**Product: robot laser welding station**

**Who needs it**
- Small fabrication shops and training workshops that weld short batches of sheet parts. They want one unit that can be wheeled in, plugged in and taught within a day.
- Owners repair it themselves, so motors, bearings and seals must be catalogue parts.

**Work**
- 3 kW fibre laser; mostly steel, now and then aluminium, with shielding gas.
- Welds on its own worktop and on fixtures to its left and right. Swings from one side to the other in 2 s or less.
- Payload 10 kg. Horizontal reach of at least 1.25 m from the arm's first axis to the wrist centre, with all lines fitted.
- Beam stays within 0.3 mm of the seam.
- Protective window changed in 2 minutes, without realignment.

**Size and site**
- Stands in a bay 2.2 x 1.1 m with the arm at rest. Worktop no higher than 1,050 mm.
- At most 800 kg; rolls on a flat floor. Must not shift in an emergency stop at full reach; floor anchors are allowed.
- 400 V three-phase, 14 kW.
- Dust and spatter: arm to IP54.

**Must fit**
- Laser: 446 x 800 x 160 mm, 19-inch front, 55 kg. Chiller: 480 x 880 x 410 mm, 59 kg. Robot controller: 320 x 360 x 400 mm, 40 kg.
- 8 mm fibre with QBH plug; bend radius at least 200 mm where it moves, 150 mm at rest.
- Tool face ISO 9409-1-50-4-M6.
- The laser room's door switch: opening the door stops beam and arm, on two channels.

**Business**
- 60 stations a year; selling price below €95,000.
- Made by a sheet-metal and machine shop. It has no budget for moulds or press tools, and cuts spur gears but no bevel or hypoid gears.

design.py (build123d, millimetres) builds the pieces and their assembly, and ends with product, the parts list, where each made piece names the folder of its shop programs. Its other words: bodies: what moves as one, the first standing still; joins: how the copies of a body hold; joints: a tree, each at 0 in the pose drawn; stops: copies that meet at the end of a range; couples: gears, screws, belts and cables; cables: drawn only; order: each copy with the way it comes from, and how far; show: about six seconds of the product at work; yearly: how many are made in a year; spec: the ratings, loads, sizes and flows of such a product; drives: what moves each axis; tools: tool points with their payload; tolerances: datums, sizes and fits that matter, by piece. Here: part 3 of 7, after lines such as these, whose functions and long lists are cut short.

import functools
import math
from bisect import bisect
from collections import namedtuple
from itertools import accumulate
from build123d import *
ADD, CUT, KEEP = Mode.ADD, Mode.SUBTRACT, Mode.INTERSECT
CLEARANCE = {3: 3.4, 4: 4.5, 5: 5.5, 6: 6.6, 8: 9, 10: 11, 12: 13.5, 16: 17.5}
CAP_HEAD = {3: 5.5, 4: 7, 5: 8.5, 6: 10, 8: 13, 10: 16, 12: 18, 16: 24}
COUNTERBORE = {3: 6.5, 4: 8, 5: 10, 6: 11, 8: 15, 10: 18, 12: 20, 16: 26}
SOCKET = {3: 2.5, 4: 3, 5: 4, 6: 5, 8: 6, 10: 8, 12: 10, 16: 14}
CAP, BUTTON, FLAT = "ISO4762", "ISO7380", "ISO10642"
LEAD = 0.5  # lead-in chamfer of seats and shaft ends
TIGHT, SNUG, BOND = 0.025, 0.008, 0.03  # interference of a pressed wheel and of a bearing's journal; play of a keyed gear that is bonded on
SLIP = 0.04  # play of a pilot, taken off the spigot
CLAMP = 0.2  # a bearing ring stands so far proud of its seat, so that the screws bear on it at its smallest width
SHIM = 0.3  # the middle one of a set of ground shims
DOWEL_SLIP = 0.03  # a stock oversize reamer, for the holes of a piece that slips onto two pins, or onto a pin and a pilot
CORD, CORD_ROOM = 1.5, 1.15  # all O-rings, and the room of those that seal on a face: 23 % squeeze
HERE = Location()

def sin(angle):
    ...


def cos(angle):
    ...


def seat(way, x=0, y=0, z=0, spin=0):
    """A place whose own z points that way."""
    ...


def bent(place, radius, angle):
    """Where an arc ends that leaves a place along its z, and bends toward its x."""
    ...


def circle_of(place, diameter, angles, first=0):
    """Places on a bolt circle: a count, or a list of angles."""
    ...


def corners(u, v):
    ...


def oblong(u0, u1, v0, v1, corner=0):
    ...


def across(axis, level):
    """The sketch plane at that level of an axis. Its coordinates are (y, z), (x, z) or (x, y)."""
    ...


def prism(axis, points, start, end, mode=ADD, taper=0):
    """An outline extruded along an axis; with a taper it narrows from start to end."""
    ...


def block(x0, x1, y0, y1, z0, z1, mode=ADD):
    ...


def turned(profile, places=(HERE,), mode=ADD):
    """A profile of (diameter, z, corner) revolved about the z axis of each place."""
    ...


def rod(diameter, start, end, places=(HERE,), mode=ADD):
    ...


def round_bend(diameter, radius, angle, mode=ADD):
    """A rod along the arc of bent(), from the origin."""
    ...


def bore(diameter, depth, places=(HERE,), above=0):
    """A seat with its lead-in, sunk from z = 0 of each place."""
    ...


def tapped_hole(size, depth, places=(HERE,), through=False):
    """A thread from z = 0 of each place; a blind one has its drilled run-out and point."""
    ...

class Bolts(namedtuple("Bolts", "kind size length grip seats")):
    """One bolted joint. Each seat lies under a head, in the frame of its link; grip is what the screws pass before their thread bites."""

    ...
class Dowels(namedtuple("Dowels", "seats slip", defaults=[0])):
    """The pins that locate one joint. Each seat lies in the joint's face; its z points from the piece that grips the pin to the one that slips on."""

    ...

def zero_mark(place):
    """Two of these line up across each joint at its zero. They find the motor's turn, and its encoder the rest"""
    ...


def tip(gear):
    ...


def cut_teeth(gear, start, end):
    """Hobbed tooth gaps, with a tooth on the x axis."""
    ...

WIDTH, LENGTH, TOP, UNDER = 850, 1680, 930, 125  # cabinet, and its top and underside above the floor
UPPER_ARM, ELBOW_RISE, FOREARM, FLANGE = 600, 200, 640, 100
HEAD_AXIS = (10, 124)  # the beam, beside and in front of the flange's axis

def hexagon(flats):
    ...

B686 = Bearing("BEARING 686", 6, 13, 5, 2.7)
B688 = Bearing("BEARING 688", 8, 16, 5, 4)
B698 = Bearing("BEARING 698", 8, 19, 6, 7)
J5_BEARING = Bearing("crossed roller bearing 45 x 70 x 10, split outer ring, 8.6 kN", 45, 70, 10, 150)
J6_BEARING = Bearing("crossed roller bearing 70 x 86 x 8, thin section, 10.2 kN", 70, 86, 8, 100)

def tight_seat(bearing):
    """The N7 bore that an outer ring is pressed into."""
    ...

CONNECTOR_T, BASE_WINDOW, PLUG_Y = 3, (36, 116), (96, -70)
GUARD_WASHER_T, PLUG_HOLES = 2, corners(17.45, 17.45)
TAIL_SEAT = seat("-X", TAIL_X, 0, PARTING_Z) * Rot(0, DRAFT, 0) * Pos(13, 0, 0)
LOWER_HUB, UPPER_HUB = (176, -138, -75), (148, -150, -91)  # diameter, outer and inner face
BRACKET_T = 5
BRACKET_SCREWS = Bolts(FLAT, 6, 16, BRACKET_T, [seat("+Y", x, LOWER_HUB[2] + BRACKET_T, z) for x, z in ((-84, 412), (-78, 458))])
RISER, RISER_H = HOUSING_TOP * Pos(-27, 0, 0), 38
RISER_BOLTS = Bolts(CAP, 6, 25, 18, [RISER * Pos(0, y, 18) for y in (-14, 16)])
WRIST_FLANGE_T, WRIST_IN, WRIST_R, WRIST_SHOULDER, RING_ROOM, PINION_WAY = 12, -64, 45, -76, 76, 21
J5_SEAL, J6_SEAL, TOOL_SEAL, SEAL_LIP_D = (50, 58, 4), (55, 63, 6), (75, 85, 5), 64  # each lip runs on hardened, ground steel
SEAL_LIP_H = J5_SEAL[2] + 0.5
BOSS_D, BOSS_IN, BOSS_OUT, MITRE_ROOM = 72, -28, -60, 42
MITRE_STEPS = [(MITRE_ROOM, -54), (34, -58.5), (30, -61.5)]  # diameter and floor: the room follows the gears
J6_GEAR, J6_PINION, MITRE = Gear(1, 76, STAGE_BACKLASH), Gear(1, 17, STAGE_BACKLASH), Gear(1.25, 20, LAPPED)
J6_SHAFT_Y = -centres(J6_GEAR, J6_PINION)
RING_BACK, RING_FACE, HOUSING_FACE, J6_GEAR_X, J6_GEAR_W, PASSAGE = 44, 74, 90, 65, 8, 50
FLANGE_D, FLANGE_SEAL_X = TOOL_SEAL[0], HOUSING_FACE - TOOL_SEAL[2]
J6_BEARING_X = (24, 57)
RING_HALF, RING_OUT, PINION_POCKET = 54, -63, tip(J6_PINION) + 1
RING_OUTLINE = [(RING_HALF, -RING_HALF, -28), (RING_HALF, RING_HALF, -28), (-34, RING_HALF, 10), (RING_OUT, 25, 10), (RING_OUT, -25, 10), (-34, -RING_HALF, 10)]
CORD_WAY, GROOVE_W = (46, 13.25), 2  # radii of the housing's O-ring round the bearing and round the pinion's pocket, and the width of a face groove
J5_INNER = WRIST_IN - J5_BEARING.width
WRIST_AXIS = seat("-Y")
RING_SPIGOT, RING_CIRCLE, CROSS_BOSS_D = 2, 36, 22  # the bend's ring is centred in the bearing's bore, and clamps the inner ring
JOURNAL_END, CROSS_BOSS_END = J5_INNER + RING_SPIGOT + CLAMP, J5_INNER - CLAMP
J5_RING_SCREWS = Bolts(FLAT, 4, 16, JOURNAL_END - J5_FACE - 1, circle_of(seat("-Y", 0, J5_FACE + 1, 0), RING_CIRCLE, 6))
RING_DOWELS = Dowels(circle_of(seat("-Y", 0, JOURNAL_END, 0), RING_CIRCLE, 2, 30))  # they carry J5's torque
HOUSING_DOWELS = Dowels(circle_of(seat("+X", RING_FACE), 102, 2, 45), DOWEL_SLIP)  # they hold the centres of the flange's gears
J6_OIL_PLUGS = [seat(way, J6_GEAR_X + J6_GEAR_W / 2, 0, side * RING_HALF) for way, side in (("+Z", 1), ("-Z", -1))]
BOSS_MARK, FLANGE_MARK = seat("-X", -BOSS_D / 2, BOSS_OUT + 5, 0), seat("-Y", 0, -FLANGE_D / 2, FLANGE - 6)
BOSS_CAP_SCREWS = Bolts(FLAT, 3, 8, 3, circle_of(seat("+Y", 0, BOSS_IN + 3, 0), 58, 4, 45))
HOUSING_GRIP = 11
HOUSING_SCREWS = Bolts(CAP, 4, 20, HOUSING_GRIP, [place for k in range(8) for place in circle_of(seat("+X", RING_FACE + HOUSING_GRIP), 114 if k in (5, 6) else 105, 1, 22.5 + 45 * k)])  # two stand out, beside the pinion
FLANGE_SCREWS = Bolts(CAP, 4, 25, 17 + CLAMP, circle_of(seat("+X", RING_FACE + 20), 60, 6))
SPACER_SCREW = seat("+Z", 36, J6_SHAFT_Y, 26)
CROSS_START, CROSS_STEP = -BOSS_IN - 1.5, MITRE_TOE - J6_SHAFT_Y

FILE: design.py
def make_wrist_body():
    with BuildPart() as wrist:
        prism("X", RING_OUTLINE, RING_BACK, RING_FACE)
        block(RING_BACK, WRIST_R + 2, RING_OUT, BOSS_OUT, -RING_HALF, RING_HALF, CUT)  # it passes over the bearing's retainer
        with BuildSketch(across("Y", BOSS_OUT)) as neck:
            Circle(BOSS_D / 2)
            Rectangle(RING_BACK, 52, align=(Align.MIN, Align.CENTER))
            fillet(neck.vertices().filter_by_position(Axis.X, 10, 30), 8.5)
        extrude(amount=BOSS_OUT - BOSS_IN)
        rod(BOSS_D, -BOSS_IN, -BOSS_OUT, WRIST_AXIS)
        collar, journal = J5_SEAL[0], J5_BEARING.bore
        turned([(0, -BOSS_OUT), (journal, -BOSS_OUT), (journal, -JOURNAL_END), (CROSS_BOSS_D, -JOURNAL_END), (CROSS_BOSS_D, -CROSS_BOSS_END), (0, -CROSS_BOSS_END)], WRIST_AXIS)
        turned(oblong(collar, SEAL_LIP_D + 3, -WRIST_IN - SEAL_LIP_H - 1, -BOSS_OUT), WRIST_AXIS, CUT)  # the seal runs in this groove
        for diameter, floor in MITRE_STEPS:
            rod(diameter, -BOSS_IN, -floor, WRIST_AXIS, CUT)
        bore(tight_seat(B688), 2 * B688.width + CLAMP, seat("-Y", 0, CROSS_BOSS_END, 0))
        rod(13.5, -BOSS_IN, -J5_INNER, WRIST_AXIS, CUT)
        rod(PASSAGE + 2, RING_BACK, RING_FACE, seat("+X"), CUT)
        rod(tip(J6_GEAR) + 2, J6_GEAR_X - 1, RING_FACE, seat("+X"), CUT)
        bore(J6_SEAL[1], J6_SEAL[2], seat("+X", J6_GEAR_X - 1))
        shaft = seat("+X", 0, J6_SHAFT_Y, 0)
        rod(PINION_POCKET, J6_GEAR_X - 1, RING_FACE, shaft, CUT)
        rod(tight_seat(B698), J6_BEARING_X[0], RING_FACE, shaft, CUT)
        rod(B698.outside - 4, 15, RING_FACE, shaft, CUT)
        for bolts in (J5_RING_SCREWS, BOSS_CAP_SCREWS, HOUSING_SCREWS):
            bolts.tap()
        tapped_hole(4, 18, SPACER_SCREW, through=True)
        tapped_hole(6, 16, J6_OIL_PLUGS, through=True)
        RING_DOWELS.ream(-1)
        HOUSING_DOWELS.ream(-1)
        zero_mark(BOSS_MARK)
    return wrist.part


SLEEVE_L = BOSS_OUT - WRIST_IN
SEAL_SLEEVE = [(J5_BEARING.bore + BOND, 0, -0.3), (J5_SEAL[0], 0), (J5_SEAL[0], SLEEVE_L, -LEAD), (J5_BEARING.bore + BOND, SLEEVE_L)]


def make_seal_sleeve():
    """The track of the bend's lip seal, bonded on the journal; the bearing's inner ring is clamped against it"""
    with BuildPart() as sleeve:
        turned(SEAL_SLEEVE)
    return sleeve.part


BOSS_CAP = seat("+Y", 0, BOSS_IN, 0)


def make_boss_cap():
    """Its pilot locates the cross shaft's third bearing."""
    floor = -BOSS_IN - CROSS_START
    with BuildPart() as cap:
        rod(BOSS_D, 0, 3)
        rod(MITRE_ROOM - SLIP, floor - B686.width, 0)
        bore(tight_seat(B686), B686.width, seat("-Z", z=floor - B686.width))
        rod(10.5, floor, floor + 0.5, mode=CUT)
        BOSS_CAP_SCREWS.clear(BOSS_CAP)
    return cap.part


def cord_way(wider=0):
    """The line of the housing's O-ring, about the flange's axis: two arcs and their tangents."""
    large, small = (radius + wider for radius in CORD_WAY)
    angle = math.degrees(math.acos((large - small) / -J6_SHAFT_Y))
    (a, b), (c, d) = ([(y - radius * cos(angle), side * radius * sin(angle)) for side in (-1, 1)] for y, radius in ((0, large), (J6_SHAFT_Y, small)))
    return Wire([Edge.make_three_point_arc(a, (large, 0), b), Edge.make_line(b, d), Edge.make_three_point_arc(d, (J6_SHAFT_Y - small, 0), c), Edge.make_line(c, a)])


def make_flange_housing():
    """It closes on the wrist body, metal to metal round its O-ring; a shim, chosen 0.02 thick over its gap, clamps the bearing."""
    with BuildPart() as housing:
        prism("X", RING_OUTLINE, RING_FACE, HOUSING_FACE)
        bore(tight_seat(J6_BEARING), J6_BEARING.width + SHIM, seat("-X", RING_FACE))
        rod(J6_BEARING.outside - 6, RING_FACE, HOUSING_FACE, seat("+X"), CUT)
        bore(TOOL_SEAL[1], TOOL_SEAL[2], seat("+X", HOUSING_FACE))
        groove = across("X", RING_FACE) * Face(cord_way(GROOVE_W / 2), [cord_way(-GROOVE_W / 2)])
        extrude(groove, CORD_ROOM, dir=(1, 0, 0), mode=CUT)
        HOUSING_SCREWS.clear(sunk=HOUSING_FACE - RING_FACE - HOUSING_GRIP)
        HOUSING_DOWELS.ream(1)
        zero_mark(seat("+X", HOUSING_FACE, -TOOL_SEAL[1] / 2 - 4))
    return housing.part


def make_housing_o_ring():
    """As it lies in its groove."""
    way = cord_way()
    with BuildPart() as ring:
        with BuildSketch(Plane(way @ 0, z_dir=way % 0)):
            Circle(CORD / 2)
        sweep(path=way)
    return ring.part


GEAR_SLEEVE_X, GEAR_NOSE_X = J6_GEAR_X - J6_SEAL[2], RING_FACE + 3 - CLAMP  # the inner seal runs on the sleeve
FLANGE_GEAR = [(PASSAGE, GEAR_SLEEVE_X, -LEAD), (J6_SEAL[0], GEAR_SLEEVE_X, -1), (J6_SEAL[0], J6_GEAR_X), (tip(J6_GEAR), J6_GEAR_X, -0.3), (tip(J6_GEAR), J6_GEAR_X + J6_GEAR_W, -0.3), (73, J6_GEAR_X + J6_GEAR_W), (73, RING_FACE),
               (J6_BEARING.bore, RING_FACE), (J6_BEARING.bore, GEAR_NOSE_X, -0.3), (PASSAGE, GEAR_NOSE_X, -LEAD)]
TOOL_FLANGE = [(PASSAGE, RING_FACE + 3, -LEAD), (J6_BEARING.bore, RING_FACE + 3, -0.3), (J6_BEARING.bore, RING_FACE + J6_BEARING.width), (FLANGE_D, RING_FACE + J6_BEARING.width, -0.8), (FLANGE_D, FLANGE, -LEAD), (PASSAGE, FLANGE, -LEAD)]


def make_flange_gear():
    with BuildPart() as gear:
        turned(FLANGE_GEAR)
        cut_teeth(J6_GEAR, J6_GEAR_X, J6_GEAR_X + J6_GEAR_W)
        FLANGE_SCREWS.tap(seat("+X"), through=GEAR_NOSE_X - J6_GEAR_X)
    return gear.part


def make_tool_flange():
    with BuildPart() as flange:
        turned(TOOL_FLANGE)
        FLANGE_SCREWS.clear(seat("+X"), sunk=6)
        ADAPTER_SCREWS.tap(seat("+X", -FLANGE))
        ADAPTER_DOWEL.ream(-1, seat("+X", -FLANGE))
        zero_mark(FLANGE_MARK)
    return flange.part


# ---------------------------------------------------------------- welding head. In its frame the beam runs along +x

ADAPTER_T, ISO_PILOT, ISO_CIRCLE = 10, 31.5, 50  # tool face ISO 9409-1-50-4-M6
HEAD_HALF, FIBRE_Y, BEAM_X, BEAM_D = 26, -60, 38, 24
HOUSING_X, HOUSING_Y = (6, 72), (-86, 22)
COLLIMATOR_X, COLUMN_X, CAMERA_X, FOCUS_X, KNIFE_X, NOZZLE_X = -38, -70, -122, 140, 180, 196
LENS_D, LENS_H, LENS_PILOT = 30, 12, 2  # each cell centres its block in the mirror housing
COLLIMATING_LENGTH, FOCAL_LENGTH, SILICA, LENS_T = 60, 250, 1.45, 5  # focal lengths of the two lenses, their index and their thickness
KNIFE_SLOT, KNIFE_HALF, KNIFE_BACK, APERTURE = 19, 12, -27, 13  # the wobbling beam needs 11.4 there
PLENUM_Y, PLENUM_DEPTH, SLIT = (-20, -16), 9, 0.3  # of the air knife
GLASS_D, GLASS_T, GLASS_BORE, GLASS_RING, DRAWER_X, DRAWER_HALF, DRAWER_PLAY = 22, 3, 16, 18, 133, 14, 0.1
GLASS_X, DRAWER_SLOPE = DRAWER_X + DRAWER_PLAY, 7
DRAWER_RAMP = Pos(FOCUS_X, -DRAWER_HALF, 0) * Rot(0, 0, -DRAWER_SLOPE)  # its y runs down the ramp that the drawer slides on
SOCKET_THREAD = 20
BRACKET_BACK, BRACKET_WALL, BRACKET_HALF = HEAD_AXIS[1] - HEAD_HALF, 12, 31
STEM_D, STEM_TOP, STEM_SPIGOT, STEM_DEPTH = 18, -400, 16, 18
CLAMP_X, CLAMP_REACH, CLAMP_GAP, CONDUIT_D, END_D = (-332, -286), 130, 1, 50, 60
SENSOR_PLATE_T = 6
HEAD_FROM_TOOL = Pos(0, *HEAD_AXIS)

ADAPTER_SCREWS = Bolts(CAP, 4, 12, 5, circle_of(seat("+X", 5), 63, [30, 90, 150, 210, 270, 330]))
BRACKET_BOLTS = Bolts(CAP, 6, 20, BRACKET_WALL, circle_of(seat("+X", ADAPTER_T + BRACKET_WALL), ISO_CIRCLE, 4, 45))
TOOL_DOWEL = seat("+X", ADAPTER_T - 6, 0, ISO_CIRCLE / 2)
ADAPTER_DOWEL = Dowels(circle_of(seat("+X"), 63, 1, 15))
HEAD_DOWELS = Dowels([Pos(50, y, -HEAD_HALF) for y in (-33, 15)], DOWEL_SLIP)
DRAWER_SCREW = Bolts(CAP, 4, 10, 4, [seat("+Y", DRAWER_X - 6, 26, 0)])
HEAD_BOLTS = Bolts(CAP, 5, 20, BRACKET_WALL, [seat("-Z", x, y - HEAD_AXIS[0], -HEAD_HALF - BRACKET_WALL) for x in (36, 63) for y in (-20, 24)])
COLLIMATOR_SCREWS = Bolts(CAP, 4, 50, HOUSING_X[0] - COLLIMATOR_X, [seat("-X", COLLIMATOR_X, FIBRE_Y + y, z) for y, z in corners(16, 16)])
COLUMN_GRIP = 120  # four tie bolts draw camera housing and column onto the mirror housing: they carry the conduit's pull
COLUMN_SCREWS = Bolts(CAP, 6, 130, COLUMN_GRIP, [seat("-X", HOUSING_X[0] - COLUMN_GRIP, y, z) for y, z in corners(12.5, 12.5)])

COLUMN_DOWELS = Dowels(circle_of(seat("-X", HOUSING_X[0]), 28, [180, 270]), DOWEL_SLIP)
FOCUS_SCREWS = Bolts(CAP, 4, 70, 63, [seat("+X", HOUSING_X[1] + 63, y, z) for y, z in corners(16.5, 20)])
KNIFE_SCREWS = Bolts(CAP, 4, 50, KNIFE_X - FOCUS_X, [seat("+X", KNIFE_X, 0, z) for z in (-19, 19)])
SENSOR_SLOT_X, SENSOR_SLOT_Y, TIE_HOLES = (107, 131), (-38, 8), [Pos(x, -108) for x in (119, 139)]  # the slots set the sensor's lead on the beam
SENSOR_PLATE_SCREWS = Bolts(CAP, 4, 12, SENSOR_PLATE_T, [seat("+Z", x, y, HEAD_HALF + SENSOR_PLATE_T) for x in SENSOR_SLOT_X for y in (-8, 8)])
COLUMN_PLUGS = [seat("+Z", HOUSING_X[0] - 8, 0, 18), seat("+Y", HOUSING_X[0] - 8, 18, 0)]
SENSOR_SCREWS = Bolts(BUTTON, 4, 14, SENSOR_PLATE_T, [seat("+Z", 158, y, HEAD_HALF + SENSOR_PLATE_T) for y in (-122, -96)])
FRONT_WOBBLE, SIDE_WOBBLE = seat("+Z", BEAM_X, FIBRE_Y, HEAD_HALF), seat("+Y", BEAM_X, HOUSING_Y[1], 0)
FRONT_WOBBLE_SCREWS = Bolts(CAP, 3, 10, 4, [FRONT_WOBBLE * Pos(x, y, 4) for x, y in corners(26, 8)])
SIDE_WOBBLE_SCREWS = Bolts(CAP, 3, 10, 4, [SIDE_WOBBLE * Pos(x, y, 4) for x, y in corners(17, 20)][::3])
STEM_AT = seat("-X", CAMERA_X)
STEM_PIN, PIN_D, PIN_L = seat("+Y", CAMERA_X + STEM_DEPTH / 2), 6, 36
TIE_THREADS = [seat("+Y", x, 22, 13) for x in (-309, -291)]  # for the mounts of cable ties
STEM_CAP_SCREWS = Bolts(CAP, 5, 25, 14, [seat("-Z", x, y, -14) for x in (-321, -297) for y in (-15, 15)])
RING_CAP_SCREWS = Bolts(CAP, 5, 25, 14, [seat("+Z", sum(CLAMP_X) / 2, y, CLAMP_REACH + 14) for y in (-38, 38)])
WATER_PORTS = [seat("+X", HOUSING_X[1], y, -8) for y in (-72, -46)]
WATER_X = 62
WATER_PLUG = seat("-Y", WATER_X, HOUSING_Y[0], -8)
GAS_PORTS = [seat("-Y", x, KNIFE_BACK, 0) for x in (FOCUS_X + 5, KNIFE_X - 5.5)]  # air, argon
TOOL_ADAPTER = [(ISO_PILOT, -3, -LEAD), (PASSAGE - SLIP, -3, -LEAD), (PASSAGE - SLIP, 0), (FLANGE_D, 0, -LEAD), (FLANGE_D, ADAPTER_T, -LEAD), (ISO_PILOT, ADAPTER_T, -LEAD)]


def make_tool_adapter():
    with BuildPart() as adapter:
        turned(TOOL_ADAPTER)
        ADAPTER_SCREWS.clear(seat("+X"), sunk=5)
        BRACKET_BOLTS.tap(seat("+X"), through=ADAPTER_T + 3)
        rod(6, -7, 6, seat("+X").inverse() * TOOL_DOWEL, CUT)
        ADAPTER_DOWEL.ream(1, seat("+X"), ADAPTER_T)
    return adapter.part


def make_head_bracket():
    back, plate, wall = -27, ADAPTER_T + BRACKET_WALL, BRACKET_BACK - BRACKET_WALL
    with BuildPart() as bracket:
        prism("Y", [(ADAPTER_T, back), (plate, back), (plate, wall, 6.5), (76, wall), (76, BRACKET_BACK), (ADAPTER_T, BRACKET_BACK)], -BRACKET_HALF, BRACKET_HALF)
        prism("Y", [(plate - 1, back), (plate, back), (76, wall), (76, wall + 1), (plate - 1, wall + 1)], -8, 11)
        rod(ISO_PILOT - SLIP, ADAPTER_T - 4, ADAPTER_T, seat("+X"))
        BRACKET_BOLTS.clear()
        HEAD_BOLTS.clear(HEAD_FROM_TOOL.inverse())
        HEAD_DOWELS.ream(-1, HEAD_FROM_TOOL.inverse())
        turned([(0, 6), (6 + DOWEL_SLIP, 6), (6 + DOWEL_SLIP, 14), (0, 15.1)], TOOL_DOWEL, CUT)
    return bracket.part


def make_mirror_housing():
    """The beam comes down at the fibre's axis, crosses between two wobble mirrors and leaves along the head's axis"""
    with BuildPart() as housing:
        block(*HOUSING_X, *HOUSING_Y, -HEAD_HALF, HEAD_HALF)
        rod(BEAM_D, HOUSING_X[0], BEAM_X, seat("+X", 0, FIBRE_Y, 0), CUT)
        rod(BEAM_D - 4, *HOUSING_X, seat("+X"), CUT)
        rod(BEAM_D + 1, FIBRE_Y - HOUSING_Y[1], 0, SIDE_WOBBLE, CUT)
        rod(BEAM_D + 6, -HEAD_HALF - 15, 0, FRONT_WOBBLE, CUT)
        bore(LENS_D, LENS_PILOT, [seat("-X", HOUSING_X[0], FIBRE_Y, 0), seat("+X", HOUSING_X[1])])
        HEAD_DOWELS.ream(1)
        COLUMN_DOWELS.ream(-1)
        for bolts in (HEAD_BOLTS, COLLIMATOR_SCREWS, COLUMN_SCREWS, FOCUS_SCREWS, FRONT_WOBBLE_SCREWS, SIDE_WOBBLE_SCREWS):
            bolts.tap()
        tapped_hole(6, 8, WATER_PORTS)  # cooling water: in, along the gallery, out
        turned([(0, 0), (6, 0), (6, -8), (5, -8), (5, -44), (0, -45.5)], WATER_PLUG, CUT)
    return housing.part


def make_collimator():
    with BuildPart() as tube:
        prism("X", oblong(FIBRE_Y - 21, FIBRE_Y + 21, -21, 21, -2), COLLIMATOR_X, HOUSING_X[0])
        bore(LENS_D, LENS_H - LENS_PILOT + CORD_ROOM, seat("+X", HOUSING_X[0], FIBRE_Y, 0))
        rod(BEAM_D, COLLIMATOR_X + SOCKET_THREAD, HOUSING_X[0], seat("+X", 0, FIBRE_Y, 0), CUT)
        tapped_hole(20, SOCKET_THREAD, seat("-X", COLLIMATOR_X, FIBRE_Y, 0), through=True)
        COLLIMATOR_SCREWS.clear()
    return tube.part


def make_cover_glass():
    with BuildPart() as glass:
        rod(GLASS_D - 0.1, 0, GLASS_T)
    return glass.part


def make_lens_cell(focal_length):
    """A coated fused-silica lens in its mount, which is marked with its focal length."""
    radius = 2 * (SILICA - 1) * focal_length
    with BuildPart() as cell:
        with BuildSketch(Plane.XZ):
            Rectangle(BEAM_D / 2, LENS_H, align=Align.MIN)
            for side in (-1, 1):
                with Locations((0, LENS_H / 2 + side * (LENS_T / 2 - radius))):
                    Circle(radius, mode=KEEP)
        revolve(axis=Axis.Z)
        turned(oblong(BEAM_D, LENS_D - SLIP, 0, LENS_H))
    return cell.part


SOCKET_L, PLUG_END = 44, 212  # from the collimator's face
PLUG_TIP = COLLIMATOR_X + COLLIMATING_LENGTH - (HOUSING_X[0] + LENS_PILOT - LENS_H / 2)  # the fibre ends in the first lens's focus
FIBRE_SOCKET = seat("-X", COLLIMATOR_X, FIBRE_Y, 0)
PLUG_FLAT, PLUG_JACKET = 9, (68, 98)
PLUG_PORTS = [seat("-X", -PLUG_FLAT, 0, z) for z in (92, 74)]  # water in and out, M5 as on a QBH plug


def make_fibre_socket():
    """A QBH receiver with its locking ring."""
    with BuildPart() as socket:
        turned([(12, -SOCKET_THREAD), (20, -SOCKET_THREAD), (20, 0), (24, 0), (24, 14), (28, 14), (28, 30), (24, 30), (24, SOCKET_L), (16, SOCKET_L), (16, PLUG_TIP), (12, PLUG_TIP)])
    return socket.part


def make_fibre_plug():
    """The fibre's rigid QBH plug, with the water jacket of its mode stripper"""
    with BuildPart() as plug:
        turned([(0, PLUG_TIP), (16, PLUG_TIP), (16, SOCKET_L), (20, SOCKET_L), (20, 110), (14, 116), (14, PLUG_END - 30), (10, PLUG_END), (0, PLUG_END)])
        block(-11, -PLUG_FLAT, -10, 10, *PLUG_JACKET, CUT)
        tapped_hole(5, PLUG_FLAT, PLUG_PORTS, through=True)
        rod(8, *PLUG_JACKET, mode=CUT)
    return plug.part


CAMERA_D, CAMERA_H, CAMERA_PILOT = 24, 28, 2  # the camera centres its housing on the column
CAMERA_SIDES = (-27, 23)


def make_camera_column():
    with BuildPart() as column:
        prism("X", oblong(-18, 18, -18, 18, -1), COLUMN_X, HOUSING_X[0])
        rod(19, COLUMN_X, HOUSING_X[0], seat("+X"), CUT)
        bore(CAMERA_D, CAMERA_PILOT, seat("-X", COLUMN_X))
        COLUMN_SCREWS.clear()
        COLUMN_DOWELS.ream(1)
        tapped_hole(6, 10, COLUMN_PLUGS, through=True)
    return column.part


def make_camera_housing():
    with BuildPart() as housing:
        prism("X", oblong(*CAMERA_SIDES, -19, 27, 2), CAMERA_X, COLUMN_X)
        bore(CAMERA_D, CAMERA_H - CAMERA_PILOT + CORD_ROOM, seat("+X", COLUMN_X))
        bore(STEM_SPIGOT, STEM_DEPTH + 1, STEM_AT)
        rod(PIN_D, *CAMERA_SIDES, STEM_PIN, CUT)
        rod(7, -16, 0, seat("-Y", COLUMN_X - 20, CAMERA_SIDES[0], 0), CUT)  # the camera's lead
        COLUMN_SCREWS.clear(sunk=HOUSING_X[0] - COLUMN_GRIP - CAMERA_X)
    return housing.part


def make_camera():
    with BuildPart() as camera:
        turned([(0, 2), (14, 2), (14, 0), (CAMERA_D - SLIP, 0), (CAMERA_D - SLIP, CAMERA_H), (0, CAMERA_H)])
    return camera.part


GLASS_GROOVE = oblong(GLASS_RING + 0.2, GLASS_RING + 0.2 + 2 * GROOVE_W, GLASS_X - CORD_ROOM, DRAWER_X)  # in the slot's roof; its O-ring is stretched over the inner wall, and stays there


def make_focus_block():
    with BuildPart() as focus:
        prism("X", oblong(-22, 22, -HEAD_HALF, HEAD_HALF, -1), HOUSING_X[1], FOCUS_X)
        bore(LENS_D, LENS_H - LENS_PILOT + CORD_ROOM, seat("-X", HOUSING_X[1]))
        prism("X", oblong(-DRAWER_HALF, 40, -DRAWER_HALF, DRAWER_HALF, 6.5), DRAWER_X, FOCUS_X, CUT)
        rod(BEAM_D, HOUSING_X[1], DRAWER_X - 14, seat("+X"), CUT)
        rod(GLASS_BORE, HOUSING_X[1], FOCUS_X, seat("+X"), CUT)
        turned(GLASS_GROOVE, seat("+X"), CUT)
        DRAWER_SCREW.tap()
        FOCUS_SCREWS.clear(sunk=5)
        KNIFE_SCREWS.tap()
        SENSOR_PLATE_SCREWS.tap()
    return focus.part


def above_ramp(mode):
    """The room on the drawer's side of its ramp."""
    add(prism("Z", oblong(-40, 0, -10, 60), -DRAWER_HALF, DRAWER_HALF, Mode.PRIVATE).moved(DRAWER_RAMP), mode=mode)


def make_glass_drawer():
    """A wedge with the cover glass flush in its top. It rides up a ramp, and lifts the glass against the roof's O-ring in its last 3 mm only; one screw holds it"""
    half, lip = DRAWER_HALF - DRAWER_PLAY, DRAWER_SCREW.seats[0].position
    with BuildPart() as drawer:
        prism("X", [(-half, -half, 7), (lip.Y, -half), (lip.Y, half), (-half, half, 7)], GLASS_X, KNIFE_X)
        block(lip.X - 5, GLASS_X, lip.Y - DRAWER_SCREW.grip, lip.Y, -half, half)
        above_ramp(KEEP)
        rod(GLASS_D, GLASS_X, GLASS_X + GLASS_T, seat("+X"), CUT)
        rod(GLASS_BORE + 2, GLASS_X, KNIFE_X, seat("+X"), CUT)
        DRAWER_SCREW.clear()
    return drawer.part


NOZZLE_AT = seat("+X", KNIFE_X)
NOZZLE_M, NOZZLE_THREAD, NOZZLE_RELIEF = 20, 20, -9  # the argon's gallery lies round the relief
GALLERY_D, CUP_FLOOR, JET_D, JET_CIRCLE, JETS = 25, 4, 2.5, 21.5, 12
CUP_D = 27  # 130 from the focus, its slow jet shields steel in still air; for aluminium, titanium or a draught the fixture brings its own gas
KNIFE_CHANNEL = oblong(-DRAWER_HALF, 30, -KNIFE_HALF, KNIFE_HALF, 3.5)
KNIFE_PLENUM, KNIFE_SLIT = oblong(*PLENUM_Y, -KNIFE_HALF, KNIFE_HALF, 2), oblong(PLENUM_Y[0], -6, -9, 9, 2)
KNIFE_WINDOW = oblong(FOCUS_X + PLENUM_DEPTH + 2, FOCUS_X + KNIFE_SLOT, -KNIFE_HALF, KNIFE_HALF, 3.5)


def make_air_knife():
    """A sheet of air leaves the plenum by a slit under the focus block, and blows spatter out of the far side. The channel is open at both ends, so that the jet draws the room's air rather than the argon"""
    with BuildPart() as knife:
        prism("X", oblong(KNIFE_BACK, 22, -HEAD_HALF + 2, HEAD_HALF - 2, -3), FOCUS_X, KNIFE_X)
        for outline, depth in ((KNIFE_CHANNEL, KNIFE_SLOT), (KNIFE_PLENUM, PLENUM_DEPTH), (KNIFE_SLIT, SLIT)):
            prism("X", outline, FOCUS_X, FOCUS_X + depth, CUT)
        prism("Y", KNIFE_WINDOW, KNIFE_BACK, -DRAWER_HALF + 4, CUT)
        above_ramp(CUT)
        rod(GALLERY_D, NOZZLE_RELIEF, 0, NOZZLE_AT, CUT)
        tapped_hole(NOZZLE_M, KNIFE_X - FOCUS_X - KNIFE_SLOT, NOZZLE_AT, through=True)
        for port, end in zip(GAS_PORTS, (PLENUM_Y[0], -10)):
            tapped_hole(6, end - KNIFE_BACK, port, through=True)
        KNIFE_SCREWS.clear()
    return knife.part


NOZZLE = [(APERTURE, -NOZZLE_THREAD), (NOZZLE_M, -NOZZLE_THREAD, -1.5), (NOZZLE_M, NOZZLE_RELIEF), (16.5, NOZZLE_RELIEF), (16.5, 0), (CUP_D + 3, 0), (CUP_D + 3, NOZZLE_X - KNIFE_X, -0.5),
          (CUP_D, NOZZLE_X - KNIFE_X), (CUP_D, CUP_FLOOR), (APERTURE, CUP_FLOOR)]


def make_nozzle():
    """A ring of jets fills its cup with argon, all pointing at the work."""
    with BuildPart() as nozzle:
        turned(NOZZLE)
        rod(JET_D, 0, CUP_FLOOR, circle_of(HERE, JET_CIRCLE, JETS), CUT)
    return nozzle.part


def make_gas_lens():
    """Its screens even the jets out into one slow stream, and its sleeve keeps them from the beam's bore; its thin rim is pressed into the cup."""
    top, sleeve = NOZZLE_X - KNIFE_X, APERTURE + 1
    with BuildPart() as lens:
        turned(oblong(APERTURE, sleeve, CUP_FLOOR, top))
        turned(oblong(CUP_D - 1, CUP_D + 0.1, top - 6, top - 2, -0.2))
        with PolarLocations((sleeve + CUP_D - 1) / 4, 4), Locations((0, 0, top - 4)):
            Box((CUP_D - sleeve) / 2, 0.8, 3)
    return lens.part


def make_fitting(size):
    """A push-in fitting for 6 mm tube."""
    with BuildPart() as fitting:
        turned([(3, -5), (size, -5), (size, 0), (10, 0), (10, 16), (8, 16), (8, 18), (6, 18), (6, 4), (3, 4)])
        prism("Z", hexagon(10), 0, 4)
        rod(3, 0, 4, mode=CUT)
    return fitting.part


def make_front_wobble():
    """A galvanometer with its driver, in a box with a window for its status lamps."""
    with BuildPart() as unit:
        prism("Z", oblong(-31, 31, -26, 26, 4), 0, 4)
        prism("Z", oblong(-22, 22, -25, 25, 4), 4, 30)
        prism("Z", oblong(-12, 12, -17, 17, 2), 29, 30, CUT)
        rod(12, -12, 0)
        FRONT_WOBBLE_SCREWS.clear(FRONT_WOBBLE)
    return unit.part


def make_wobble_window():
    with BuildPart() as window:
        prism("Z", oblong(-12, 12, -17, 17, 2), 29, 31)
    return window.part


def make_front_mirror():
    with BuildPart() as mirror:
        add(Solid.make_box(24, 2.5, 24).moved(Rot(0, 0, 45) * Pos(-12, -2.5, -HEAD_HALF - 10)))
    return mirror.part


def make_side_wobble():
    """A flat galvanometer whose mirror lets the camera look through."""
    with BuildPart() as unit:
        prism("Z", oblong(-22, 22, -25, 25, 4), 0, 4)
        rod(32, 4, 11)
        rod(8, -HOUSING_Y[1] + 8, 0, Pos(5, 0))
        SIDE_WOBBLE_SCREWS.clear(SIDE_WOBBLE)
    return unit.part


def make_side_mirror():
    with BuildPart() as mirror:
        rod(21, -HOUSING_Y[1] - 12, -HOUSING_Y[1] + 8)
        prism("Y", [(-12, -HOUSING_Y[1] - 12), (12, -HOUSING_Y[1] + 12), (8.5, -HOUSING_Y[1] + 12), (-12, -HOUSING_Y[1] - 8.5)], -12, 12, KEEP)
    return mirror.part


def make_sensor_plate():
    with BuildPart() as plate:
        prism("Z", [(99, -129, 4), (99, 22, 3), (140, 22, 3), (140, -72, 6), (168, -82, 3), (168, -129, 3)], HEAD_HALF, HEAD_HALF + SENSOR_PLATE_T)
        radius = CLEARANCE[SENSOR_PLATE_SCREWS.size] / 2
        for x in SENSOR_SLOT_X:
            prism("Z", oblong(x - radius, x + radius, SENSOR_SLOT_Y[0] - radius, SENSOR_SLOT_Y[1] + radius, radius), HEAD_HALF, HEAD_HALF + SENSOR_PLATE_T, CUT)
        rod(2 * radius, HEAD_HALF, HEAD_HALF + SENSOR_PLATE_T, TIE_HOLES, CUT)
        SENSOR_SCREWS.clear()
    return plate.part


SENSOR_PLUG, SENSOR_LID = seat("-X", 132, -102, 4), HEAD_HALF + 5
SENSOR_LID_SCREWS = [Pos(x, y, SENSOR_LID) for x, y in ((192, -144), (238, -137), (240, -76), (178, -91))]
SENSOR_FLANK = Pos(146, -88, 0) * Rot(0, 0, 14)  # its x runs along the side that faces the nozzle
SENSOR_FLANK_HOLES = [SENSOR_FLANK * seat("+Y", x, 0.1, z) for x, z in ((18, 18), (18, -10), (66, 6), (66, -10))]


def make_seam_sensor():
    outline = [(146, -132, 3), (164, -161, 6), (245, -149, 6), (260, -121, 4), (250, -62, 4), (146, -88, 3)]
    with BuildPart() as sensor:
        prism("Z", outline, HEAD_HALF - 44, HEAD_HALF)
        prism("Z", [(172, -152, 5), (241, -142, 5), (253, -120, 4), (245, -69, 4), (172, -87, 3)], HEAD_HALF, SENSOR_LID)  # its lid
        turned(oblong(CAP_HEAD[3], COUNTERBORE[3], -3, 0), SENSOR_LID_SCREWS, CUT)  # the heads of the lid's screws
        for place in SENSOR_LID_SCREWS:
            add(prism("Z", hexagon(SOCKET[3]), -2, 0, Mode.PRIVATE).moved(place), mode=CUT)
        rod(4, -5, 0, SENSOR_FLANK_HOLES, CUT)
        prism("Z", [(240, -118), (266, -112), (259, -76), (240, -80)], HEAD_HALF - 38, HEAD_HALF - 6)  # its spatter shield
        rod(14, -15, 0, SENSOR_PLUG)
        SENSOR_SCREWS.tap()
    return sensor.part


STEM = [(0, -STEM_DEPTH), (STEM_SPIGOT - SLIP, -STEM_DEPTH, -LEAD), (STEM_SPIGOT - SLIP, 0), (STEM_D, 0), (STEM_D, CAMERA_X - STEM_TOP, -1), (0, CAMERA_X - STEM_TOP)]


def make_stem():
    """Its spigot is bonded in the camera's housing, and pinned across against the conduit's twist"""
    with BuildPart() as stem:
        turned(STEM)
        rod(PIN_D, -STEM_SPIGOT / 2, STEM_SPIGOT / 2, STEM_AT.inverse() * STEM_PIN, CUT)
    return stem.part


def make_spring_pin():
    """As it sits, with its slit closed."""
    with BuildPart() as pin:
        turned([(3.6, -PIN_L / 2), (PIN_D + TIGHT, -PIN_L / 2, -LEAD), (PIN_D + TIGHT, PIN_L / 2, -LEAD), (3.6, PIN_L / 2)])
    return pin.part


def make_clamp_arm():
    """Reaches from the stem to the conduit's end; both caps draw across a gap."""
    half = [(22, CLAMP_GAP / 2), (22, 20, 3), (7, 24, 6.5), (7, 88, 6.5), (34, 102, 12), (36, 112, 6.5), (45, 114, 2), (45, CLAMP_REACH - CLAMP_GAP / 2)]
    with BuildPart() as arm:
        prism("X", half + [(-y, *rest) for y, *rest in half[::-1]], *CLAMP_X)
        rod(STEM_D, *CLAMP_X, seat("+X"), CUT)
        rod(END_D, *CLAMP_X, seat("+X", 0, 0, CLAMP_REACH), CUT)
        rod(6.6, -8, 8, [seat("+Y", sum(CLAMP_X) / 2, 0, z) for z in (40, 58, 76)], CUT)
        tapped_hole(3, 5, TIE_THREADS)
        STEM_CAP_SCREWS.tap(through=STEM_CAP_SCREWS.length)
        RING_CAP_SCREWS.tap(through=RING_CAP_SCREWS.length)
    return arm.part


def make_stem_cap():
    with BuildPart() as cap:
        prism("X", [(22, -CLAMP_GAP / 2), (-22, -CLAMP_GAP / 2), (-22, -14, 2), (22, -14, 2)], *CLAMP_X)
        rod(STEM_D, *CLAMP_X, seat("+X"), CUT)
        STEM_CAP_SCREWS.clear()
    return cap.part


def make_ring_cap():
    half = [(45, CLAMP_REACH + CLAMP_GAP / 2), (45, CLAMP_REACH + 14, 2), (32.5, CLAMP_REACH + 14), (32.5, CLAMP_REACH + 24, 8), (18, CLAMP_REACH + 36, 12)]
    with BuildPart() as cap:
        prism("X", half + [(-y, *rest) for y, *rest in half[::-1]], *CLAMP_X)
        rod(END_D, *CLAMP_X, seat("+X", 0, 0, CLAMP_REACH), CUT)
        RING_CAP_SCREWS.clear()
    return cap.part


END_X = CLAMP_X[0] - 22
END_AT = seat("+X", END_X, 0, CLAMP_REACH)
CONDUIT_END = [(CONDUIT_D + 1, 0), (CONDUIT_D + 4, 0), (END_D + 4, 12, 12), (END_D + 4, 21.9), (END_D, 21.9), (END_D, 68), (88, 68, 9), (88, 88, 9), (44, 88, 10), (44, 30), (CONDUIT_D + 1, 30)]
END_SCREWS, END_SCREW_L = [Rot(0, 0, angle) * seat("+X", END_D / 2 + 2, 0, 17) for angle in (180, 270)], 8


def make_conduit_end():
    """The socket of the conduit's last piece, with a trumpet that the lines leave by; two set screws lock that piece."""
    with BuildPart() as end:
        turned(CONDUIT_END)
        tapped_hole(6, 8, END_SCREWS, through=True)
    return end.part


# The fibre crosses the wrist inside the conduit. It leaves by a branch that is fast to the head, and rests from there to its plug
REST_RADIUS, MOVING_RADIUS = 150, 200  # the least that the fibre is bent to
BRANCH_AT, BRANCH_BEND, BRANCH_BORE, BRANCH_D, CUFF_L = seat("-X", END_X, 0, CLAMP_REACH, 135), 45, 44, 58, 26
CUFF = bent(HERE, REST_RADIUS, BRANCH_BEND)
CUFF_FINGERS, CUFF_ROOT, GUARD_DEPTH = 12, 3, 40
FIBRE_D, GUARD_D, GUARD_SEAT, GUARD_HOLD = 8, 36, 14, (-2, 9)  # the guard grips the fibre over its seat, and the branch holds it between those levels
FIBRE_TAIL = FIBRE_SOCKET * Pos(0, 0, PLUG_END)


def fibre_arc(place, spin, angle):
    """Places along a resting bend of the fibre, up to its end."""
    return [bent(place * Rot(0, 0, spin), REST_RADIUS, angle * k / 3) for k in (1, 2, 3)]


FIBRE_TURN = fibre_arc(FIBRE_TAIL, 21, 46)
FIBRE_RISE = fibre_arc(FIBRE_TURN[-1], 117, 31)
FIBRE_GUARD = FIBRE_RISE[-1]  # its z points into the branch
FIBRE_INSIDE = fibre_arc(FIBRE_GUARD * Pos(0, 0, GUARD_SEAT), 14, 40)
FIBRE_WAY = [FIBRE_TAIL, *FIBRE_TURN, *FIBRE_RISE, FIBRE_GUARD * Pos(0, 0, GUARD_SEAT), *FIBRE_INSIDE]


def make_fibre_branch():
    """The conduit's last piece. Its barbed fingers catch in a corrugation; the fibre's plug passes the branch before its guard and its water fittings go in"""
    branch_at, socket = BRANCH_AT.inverse() * FIBRE_GUARD, CONDUIT_D + 1
    with BuildPart() as branch:
        round_bend(BRANCH_D, REST_RADIUS, BRANCH_BEND)
        rod(GUARD_D + 8, GUARD_HOLD[0], GUARD_DEPTH + 2, branch_at)
        rod(GUARD_D + 5, GUARD_HOLD[0] - 10, GUARD_HOLD[0], branch_at, CUT)
        rod(socket, 0, CUFF_L, CUFF, CUT)
        round_bend(BRANCH_BORE, REST_RADIUS, BRANCH_BEND, CUT)
        rod(GUARD_D, GUARD_HOLD[0], GUARD_DEPTH, branch_at, CUT)
        turned([(BRANCH_BORE, -29, 1), (socket - 0.4, -29, -1), (socket - 0.4, 0), (BRANCH_BORE, 0)])
        turned([(socket, 0), (BRANCH_D, 0), (socket + 5, CUFF_ROOT), (socket + 3, CUFF_L, LEAD), (socket, CUFF_L), (socket - 3, CUFF_L - 4), (socket - 3, CUFF_L - 5), (socket, CUFF_L - 5)], CUFF)
        with Locations(CUFF * Pos(0, 0, CUFF_L)), PolarLocations(0, CUFF_FINGERS // 2, angular_range=180):
            Box(BRANCH_D + 2, 1.5, 2 * (CUFF_L - CUFF_ROOT), mode=CUT)
        rod(6.4, -END_SCREW_L - 0.5, 0, [BRANCH_AT.inverse() * END_AT * hole for hole in END_SCREWS], CUT)
    return branch.part


def make_fibre_guard():
    """Grips the fibre's armour, and lets it out through a trumpet."""
    face, end = GUARD_HOLD
    with BuildPart() as guard:
        turned([(FIBRE_D - 0.4, GUARD_SEAT, 1), (22, GUARD_SEAT), (GUARD_D + 0.6, end), (GUARD_D + 0.6, face), (GUARD_D + 4, face), (GUARD_D + 4, face - 2), (22, face - 2), (16, -22), (FIBRE_D + 4, -22), (FIBRE_D - 0.4, 0)])
    return guard.part


# ---------------------------------------------------------------- conduit holders. Their base is z = 0, and the conduit runs along x

HOLDER_H, HOLDER_W, HOLDER_EAR, HOLDER_SEAT = 45, 36, 41, 6
HOLDER_L, HOLDER_FLARE = HOLDER_W + 10, 7  # over its lips; its bore is a short trumpet, which the bent conduit slides through
WASHER_T = 1.6
HOLDER_GRIP = HOLDER_SEAT + WASHER_T
TAIL_PLAY = 0.4  # the saddle on the turret turns on its sleeve, and follows the conduit as J1 swings
TAIL_HOLDER = TAIL_SEAT * Pos(0, 0, TAIL_PLAY / 2)
ARM_HOLDER = seat("+Y", -222, LOWER_HUB[2] + BRACKET_T + 0.2, 438, -90 - 8)
ELBOW_HOLDER = RISER * Pos(-14, 0, RISER_H)
TAIL_HOLDER_SCREW = Bolts(CAP, 8, 20, HOLDER_GRIP + TAIL_PLAY, [TAIL_SEAT * Pos(0, 0, HOLDER_GRIP + TAIL_PLAY)])
ELBOW_HOLDER_SCREW = Bolts(CAP, 8, 20, HOLDER_GRIP, [ELBOW_HOLDER * Pos(0, 0, HOLDER_GRIP)])
SWIVEL_D, SWIVEL_L = 12, BRACKET_T + 0.4
SWIVEL_SCREW = Bolts(CAP, 8, 25, HOLDER_GRIP + SWIVEL_L, [ARM_HOLDER * Pos(0, 0, HOLDER_GRIP)])
HOLDER_SCREWS = [Pos(0, y, HOLDER_H + 10) for y in (-HOLDER_EAR, HOLDER_EAR)]


def holder_half(side):
    with BuildPart() as half:
        axis, rim = seat("+X", 0, 0, HOLDER_H), CONDUIT_D + 20
        turned([(0, -HOLDER_L / 2), (rim - 3, -HOLDER_L / 2, 2), (rim - 3, -HOLDER_W / 2), (rim + 2, -HOLDER_W / 2, 2), (rim + 2, HOLDER_W / 2, 2), (rim - 3, HOLDER_W / 2), (rim - 3, HOLDER_L / 2, 2), (0, HOLDER_L / 2)], axis)
        prism("Z", oblong(-13, 13, -HOLDER_EAR - 9, HOLDER_EAR + 9, 5), HOLDER_H - 24, HOLDER_H + 10)
        prism("Z", oblong(-16, 16, -20, 20, 5), 0, HOLDER_H)
        block(-40, 40, -60, 60, HOLDER_H, HOLDER_H + 50 * side, KEEP)
        trumpet(HOLDER_L, HOLDER_FLARE, 0, CUT, axis)
        lips = half.edges().filter_by(GeomType.CIRCLE).group_by(Axis.X)
        fillet([lip.sort_by(SortBy.RADIUS)[0] for lip in (lips[0], lips[-1])], 1.5)  # so that no corrugation catches
    return half.part


def make_holder_saddle():
    with BuildPart() as saddle:
        add(holder_half(-1))
        turned([(0, 0), (SWIVEL_D + 0.3, 0), (SWIVEL_D + 0.3, HOLDER_SEAT), (17, HOLDER_SEAT), (17, HOLDER_H), (0, HOLDER_H)], mode=CUT)
        rod(3.8, -35, 0, HOLDER_SCREWS, CUT)
    return saddle.part


def make_holder_cap():
    with BuildPart() as cap:
        add(holder_half(1))
        rod(5.3, -10, 0, HOLDER_SCREWS, CUT)
    return cap.part


def make_tapping_screw():
    with BuildPart() as screw:
        turned([(0, -25), (1, -25), (4.8, -21), (4.8, 0), (9.1, 0), (9.1, 3.9, 1.6), (0, 3.9)])
        block(-2.4, 2.4, -0.5, 0.5, 1.5, 3.9, CUT)
        block(-0.5, 0.5, -2.4, 2.4, 1.5, 3.9, CUT)
    return screw.part


def make_shoulder_screw(size, shoulder, grip, length):
    with BuildPart() as screw:
        turned([(0, -length), (size, -length, -0.4), (size, -grip), (shoulder, -grip), (shoulder, 0), (shoulder + 4.5, 0), (shoulder + 4.5, 4.5, -0.4), (0, 4.5)])
        prism("Z", hexagon(shoulder / 2), 4.5, 2, CUT)
    return screw.part


ARM_BRACKET = seat("+Y", 0, LOWER_HUB[2], 0)


def make_arm_bracket():
    with BuildPart() as plate:
        prism("Z", [(-62, -476, 6), (-70, -392, 6), (-100, -392, 6), (-246, -420, 14), (-246, -460, 14)], 0, BRACKET_T)
        BRACKET_SCREWS.clear(ARM_BRACKET)
        rod(SWIVEL_D + 0.3, -SWIVEL_L, 0, ARM_BRACKET.inverse() * ARM_HOLDER, CUT)
    return plate.part


def make_holder_riser():
    with BuildPart() as riser:
        prism("Y", [(-24, 0), (26, 0), (26, 18), (4, RISER_H), (-32, RISER_H), (-32, 20)], -34, 36)
        RISER_BOLTS.clear(RISER, sunk=RISER_H)
        ELBOW_HOLDER_SCREW.tap(RISER)
    return riser.part


# ---------------------------------------------------------------- cabinet

TOP_T, SKIN, POST_T, DECK_T = 15, 1.5, 2, 2.5
POST_FRONT, POST_SIDE, POST_CHAMFER = 50, 90, 15
TUBE, TUBE_T, TOP_RAIL_H, SILL_H = 60, 4, 80, 25  # frame
FRAME_X, FRAME_Y = WIDTH / 2 - POST_T, LENGTH / 2 - 20
RAIL_X, END_Y, MID_Y = FRAME_X - TUBE / 2, FRAME_Y - TUBE / 2, 310
INSIDE_X, FRAME_TOP, FLOOR_Z = FRAME_X - TUBE, TOP - TOP_T, UNDER + TUBE
UPRIGHT_TOP, OPENING_X, OPENING_Y = FRAME_TOP - TOP_RAIL_H, WIDTH / 2 - POST_FRONT, LENGTH / 2 - POST_SIDE
FLOOR_RAILS, CROSS_RAILS = (-END_Y, -240, MID_Y), (-600, -150, MID_Y)
SHELF_Z, SHELF_TUBE, SHELF_X, SHELF_Y = 638, 40, 376, (-740, 260)
PAD_T, PAD_HALF = 30, 200
CABLE_HOLES, TABLE_HOLE, TRUNK_D = [(y, 716) for y in PLUG_Y], 60, (22, 13)  # the motors' trunk has 1.5 mm2 for J1 and J2, 0.75 for the rest; then the encoders'
PANEL_Z, PANEL_FLANGE, PANEL_TAB_X = (UNDER + SILL_H, 845), 25, 406
PANEL_Y = OPENING_Y - 2
LOCK_Y, LOCK_Z = 688, 765
DOOR_X, DOOR_Z, DOOR_DEPTH, PIVOT_IN = OPENING_X - 3, (UNDER + SILL_H + 2, 761), 16, 10.2
PIVOT = (DOOR_X - PIVOT_IN, (DOOR_DEPTH - LENGTH) / 2)
FASCIA_Z = DOOR_Z[1] + 2
VENT_COLUMNS, VENT_ROWS, VENT_PITCH, VENT, VENT_Z = 9, 8, (61, 20.5), (46, 7), 205
LATCH_X, LATCH_Z, LATCH_AXIS_Z = -302, 455, 492
CONTROL_Z, KNOB_X, STOP_X, METER_X, LIGHT_Z, STRIP_T = 863, (-45, 35, 115), 190, (-185, -135), 797, 2
FOOT_X, FOOT_Y, CASTER_X, FOOT_PLATE_T, CASTER_H = 388, 777, 374, 10, 112
CASTER_Y = 656  # far enough from its foot for wheel and pedal to swivel all round
FOOT_PLATE_Y, FOOT_BLOCK_Y, FOOT_BLOCK, FOOT_TOP, CASTER_HOLES = 725, 787, (35, 60, 50), 160, corners(26, 31)

FRONT = seat("-Y", 0, -LENGTH / 2, 0)  # x to the right, y up, z out of the cabinet
REAR = seat("+Y", 0, FRAME_Y, 0, 180)  # x to the left, y up, z out of the cabinet
BACKPLANE = seat("+Y", 0, MID_Y + TUBE / 2, 0, 180)
SIDES = [HERE, Rot(0, 0, 180)]
LOCKS = [side * seat("+X", FRAME_X + SKIN, y, LOCK_Z, 180) for side in SIDES for y in (-LOCK_Y, LOCK_Y)]
LATCH = FRONT * Pos(LATCH_X, LATCH_AXIS_Z, 0) * Rot(0, 0, 180)
STRIP = FRONT * Pos(0, 0, STRIP_T)
FOOT_PLATE, TURNED_FOOT_PLATE = Pos(FOOT_X, FOOT_PLATE_Y, UNDER - FOOT_PLATE_T), Pos(-FOOT_X, FOOT_PLATE_Y, UNDER) * Rot(0, 180, 0)
CASTERS = [Pos(x, y, UNDER - FOOT_PLATE_T) for x, y in corners(CASTER_X, CASTER_Y)]  # all trail to the right
CHILLER, LASER, CONTROLLER = Pos(0, -300, FLOOR_Z + DECK_T), Pos(0, -310, SHELF_Z + DECK_T), Pos(-195, 540, FLOOR_Z + DECK_T)
CHILLER_SIZE, LASER_SIZE, CONTROLLER_SIZE = (480, 880, 410), (446, 800, 160), (320, 360, 400)
DUCT_X, DUCT_Z, DUCT_W, DUCT_H, DUCT_FLARE = 105, 372, 250, 320, 110  # it widens to the right on its way back
GRILLE_X, GRILLE_W = DUCT_X + DUCT_FLARE / 2, DUCT_W + DUCT_FLARE
DUCT_AT = seat("+Y", DUCT_X, CHILLER.position.Y + CHILLER_SIZE[1] / 2, DUCT_Z)
SIDE_INTAKES, REAR_INTAKE, FILTER_L, FILTER_T = [(x, y) for x in (-310, 310) for y in (-500, 20)], (170, 550), 356, 8
FOAM_T, FOAM_ROOM = 6, 4  # at the door and at the duct's end: 33 % squeeze
DIN_Z, DIN_X, DIN_H = 735, (-200, 355), 7.5
STANDOFF_D, STANDOFF_H = 4.2, 10

BOARD, BOARD_SIZE, BOARD_HOLES = BACKPLANE * Pos(-270, 735, STANDOFF_H), (110, 70), (50, 30)
BOARD_TERMINALS = {"supply": (30, 33), "light": (-30, 33), "inputs": (26, -33), "gas": (-6, -33), "air": (-28, -33)}  # where the wires enter
FANS, FAN_SIZE, FAN_HOLES = [REAR * Pos(x, 740, 0) for x in (-70, 90)], 120, 52.5
VALVES = [REAR * Pos(x, 640, 0) for x in (-300, -240)]
MAIN_SWITCH, GLAND = REAR * Pos(270, 760, SKIN), REAR * Pos(270, 620, SKIN)
PANEL_SOCKETS = [REAR * Pos(x, 640, SKIN) for x in (190, 150, 110)]  # for the pendant, the laser room's door switch, and the stop, reset and start buttons outside the room
CONDUIT_GLAND, CONDUIT_THREAD, BEND_SOCKET = REAR * Pos(-190, 780, SKIN) * Rot(0, 0, -90), 63, 20
CONDUIT_BEND = CONDUIT_GLAND * Pos(0, 0, BEND_SOCKET)
GUIDE_X, GUIDE_Y, GUIDE_Z, GUIDE_SLOPE = -90, 880, 960, 50  # the throat of the conduit's guide
GUIDE = Pos(GUIDE_X, GUIDE_Y, GUIDE_Z) * Rot(-90 - GUIDE_SLOPE, 0, 0)  # z runs down and back
GUIDE_BORE, GUIDE_FLARE, GUIDE_L, GUIDE_WALL, GUIDE_FOOT = 56, 33, 196, 3.5, 10
STRAP_Z, STRAP_LOW = 700, (295, -795, 550)  # the door's earth strap: the level of its studs on each side of the hinge, and its lowest point
EARTH_STUDS = {"Mid upright": seat("-X", INSIDE_X, MID_Y, 540), "Rear panel": REAR * seat("-Z", -170, 660, 0, -90),
               "Upright": seat("-X", INSIDE_X, -END_Y, STRAP_Z, 180), "Door": FRONT * seat("-Z", 270, STRAP_Z, -SKIN, 90)}
PANEL_STUDS = [seat("-X", FRAME_X, 450, 600), seat("+X", -FRAME_X, 450, 600, 180)]

TOP_SCREWS = Bolts(FLAT, 8, 30, TOP_T, [Pos(x, y, TOP) for x in (-RAIL_X, RAIL_X) for y in (-780, -390, 0, 390, 780)])
GUIDE_SCREWS = Bolts(CAP, 6, 25, GUIDE_FOOT + GUARD_WASHER_T, [Pos(GUIDE_X + x, LENGTH / 2 - 24, TOP + GUIDE_FOOT + GUARD_WASHER_T) for x in (-70, 70)])
FLOOR_SCREWS = Bolts(BUTTON, 6, 16, DECK_T, [Pos(x, y, FLOOR_Z + DECK_T) for y in FLOOR_RAILS for x in (-310, 310)])
SHELF_SCREWS = Bolts(BUTTON, 6, 16, DECK_T, [Pos(x, y, SHELF_Z + DECK_T) for x in (-SHELF_X, SHELF_X) for y in (-690, -240, 210)])
REAR_SCREWS = Bolts(BUTTON, 6, 16, SKIN, [REAR * Pos(x, z, SKIN) for z in (UNDER + TUBE / 2, FRAME_TOP - TUBE / 2) for x in (-300, -100, 100, 300)])
BACKPLANE_SCREWS = Bolts(BUTTON, 6, 16, DECK_T, [BACKPLANE * Pos(x, z, DECK_T) for x in (-RAIL_X, RAIL_X) for z in (640, 800)])
CASTER_SCREWS = Bolts(CAP, 8, 12, 3, [caster * seat("-Z", x, y, -3) for caster in CASTERS for x, y in CASTER_HOLES])
CHILLER_SCREWS = Bolts(CAP, 6, 12, 3, [CHILLER * Pos(x, y, 3) for x, y in corners(258, 380)])
LASER_SCREWS = Bolts(CAP, 6, 12, 3, [LASER * Pos(x, y, 3) for x, y in corners(241, 330)])
CONTROLLER_SCREWS = Bolts(CAP, 6, 12, 3, [CONTROLLER * Pos(x, y, 3) for x, y in corners(120, 192)])
DUCT_SCREWS = Bolts(BUTTON, 5, 10, 2, [DUCT_AT * Pos(x, y, 2) for x, y in corners(80, DUCT_H / 2 + 10)])
DIN_SCREWS = Bolts(BUTTON, 4, 8, 1, [BACKPLANE * Pos(x, DIN_Z, DECK_T + 1) for x in (DIN_X[0] + 10, sum(DIN_X) / 2, DIN_X[1] - 10)])
BOARD_SCREWS = Bolts(CAP, 3, 6, 1.6, [BOARD * Pos(x, y, 1.6) for x, y in corners(*BOARD_HOLES)])
FAN_SCREWS = Bolts(BUTTON, 4, 10, SKIN, [fan * Pos(x, y, SKIN) for fan in FANS for x, y in corners(FAN_HOLES, FAN_HOLES)])
VALVE_SCREWS = Bolts(BUTTON, 4, 8, SKIN, [valve * Pos(0, y, SKIN) for valve in VALVES for y in (-16, 16)])
MAIN_SWITCH_SCREWS = Bolts(BUTTON, 4, 8, SKIN, [MAIN_SWITCH * seat("-Z", x, y, -SKIN) for x, y in corners(36, 36)])
LIGHT_SCREWS = Bolts(BUTTON, 3, 8, POST_T, [FRONT * seat("-Z", x, LIGHT_Z, -POST_T) for x in (-160, 160)])
LATCH_SCREWS = Bolts(BUTTON, 4, 5, SKIN, [FRONT * seat("-Z", LATCH_X, z, -SKIN) for z in (LATCH_Z - 45, LATCH_Z)])
CAM_SCREWS = Bolts(BUTTON, 5, 10, 3, [lock * seat("-Z", 0, 0, -24.5) for lock in LOCKS])
LATCH_CAM_SCREW = Bolts(BUTTON, 5, 10, 3, [LATCH * seat("-Z", 0, 0, -34)])
EARTH_SCREW = Bolts(CAP, 6, 10, 1, [BACKPLANE * Pos(330, 640, DECK_T + 1)])
PIVOT_GRIP, PIVOT_HOLE = 6, 5.1
PIVOTS = Bolts("shoulder", 5, PIVOT_GRIP + 8, PIVOT_GRIP, [Pos(*PIVOT, UNDER + SILL_H + PIVOT_GRIP), seat("-Z", *PIVOT, FASCIA_Z - PIVOT_GRIP)])
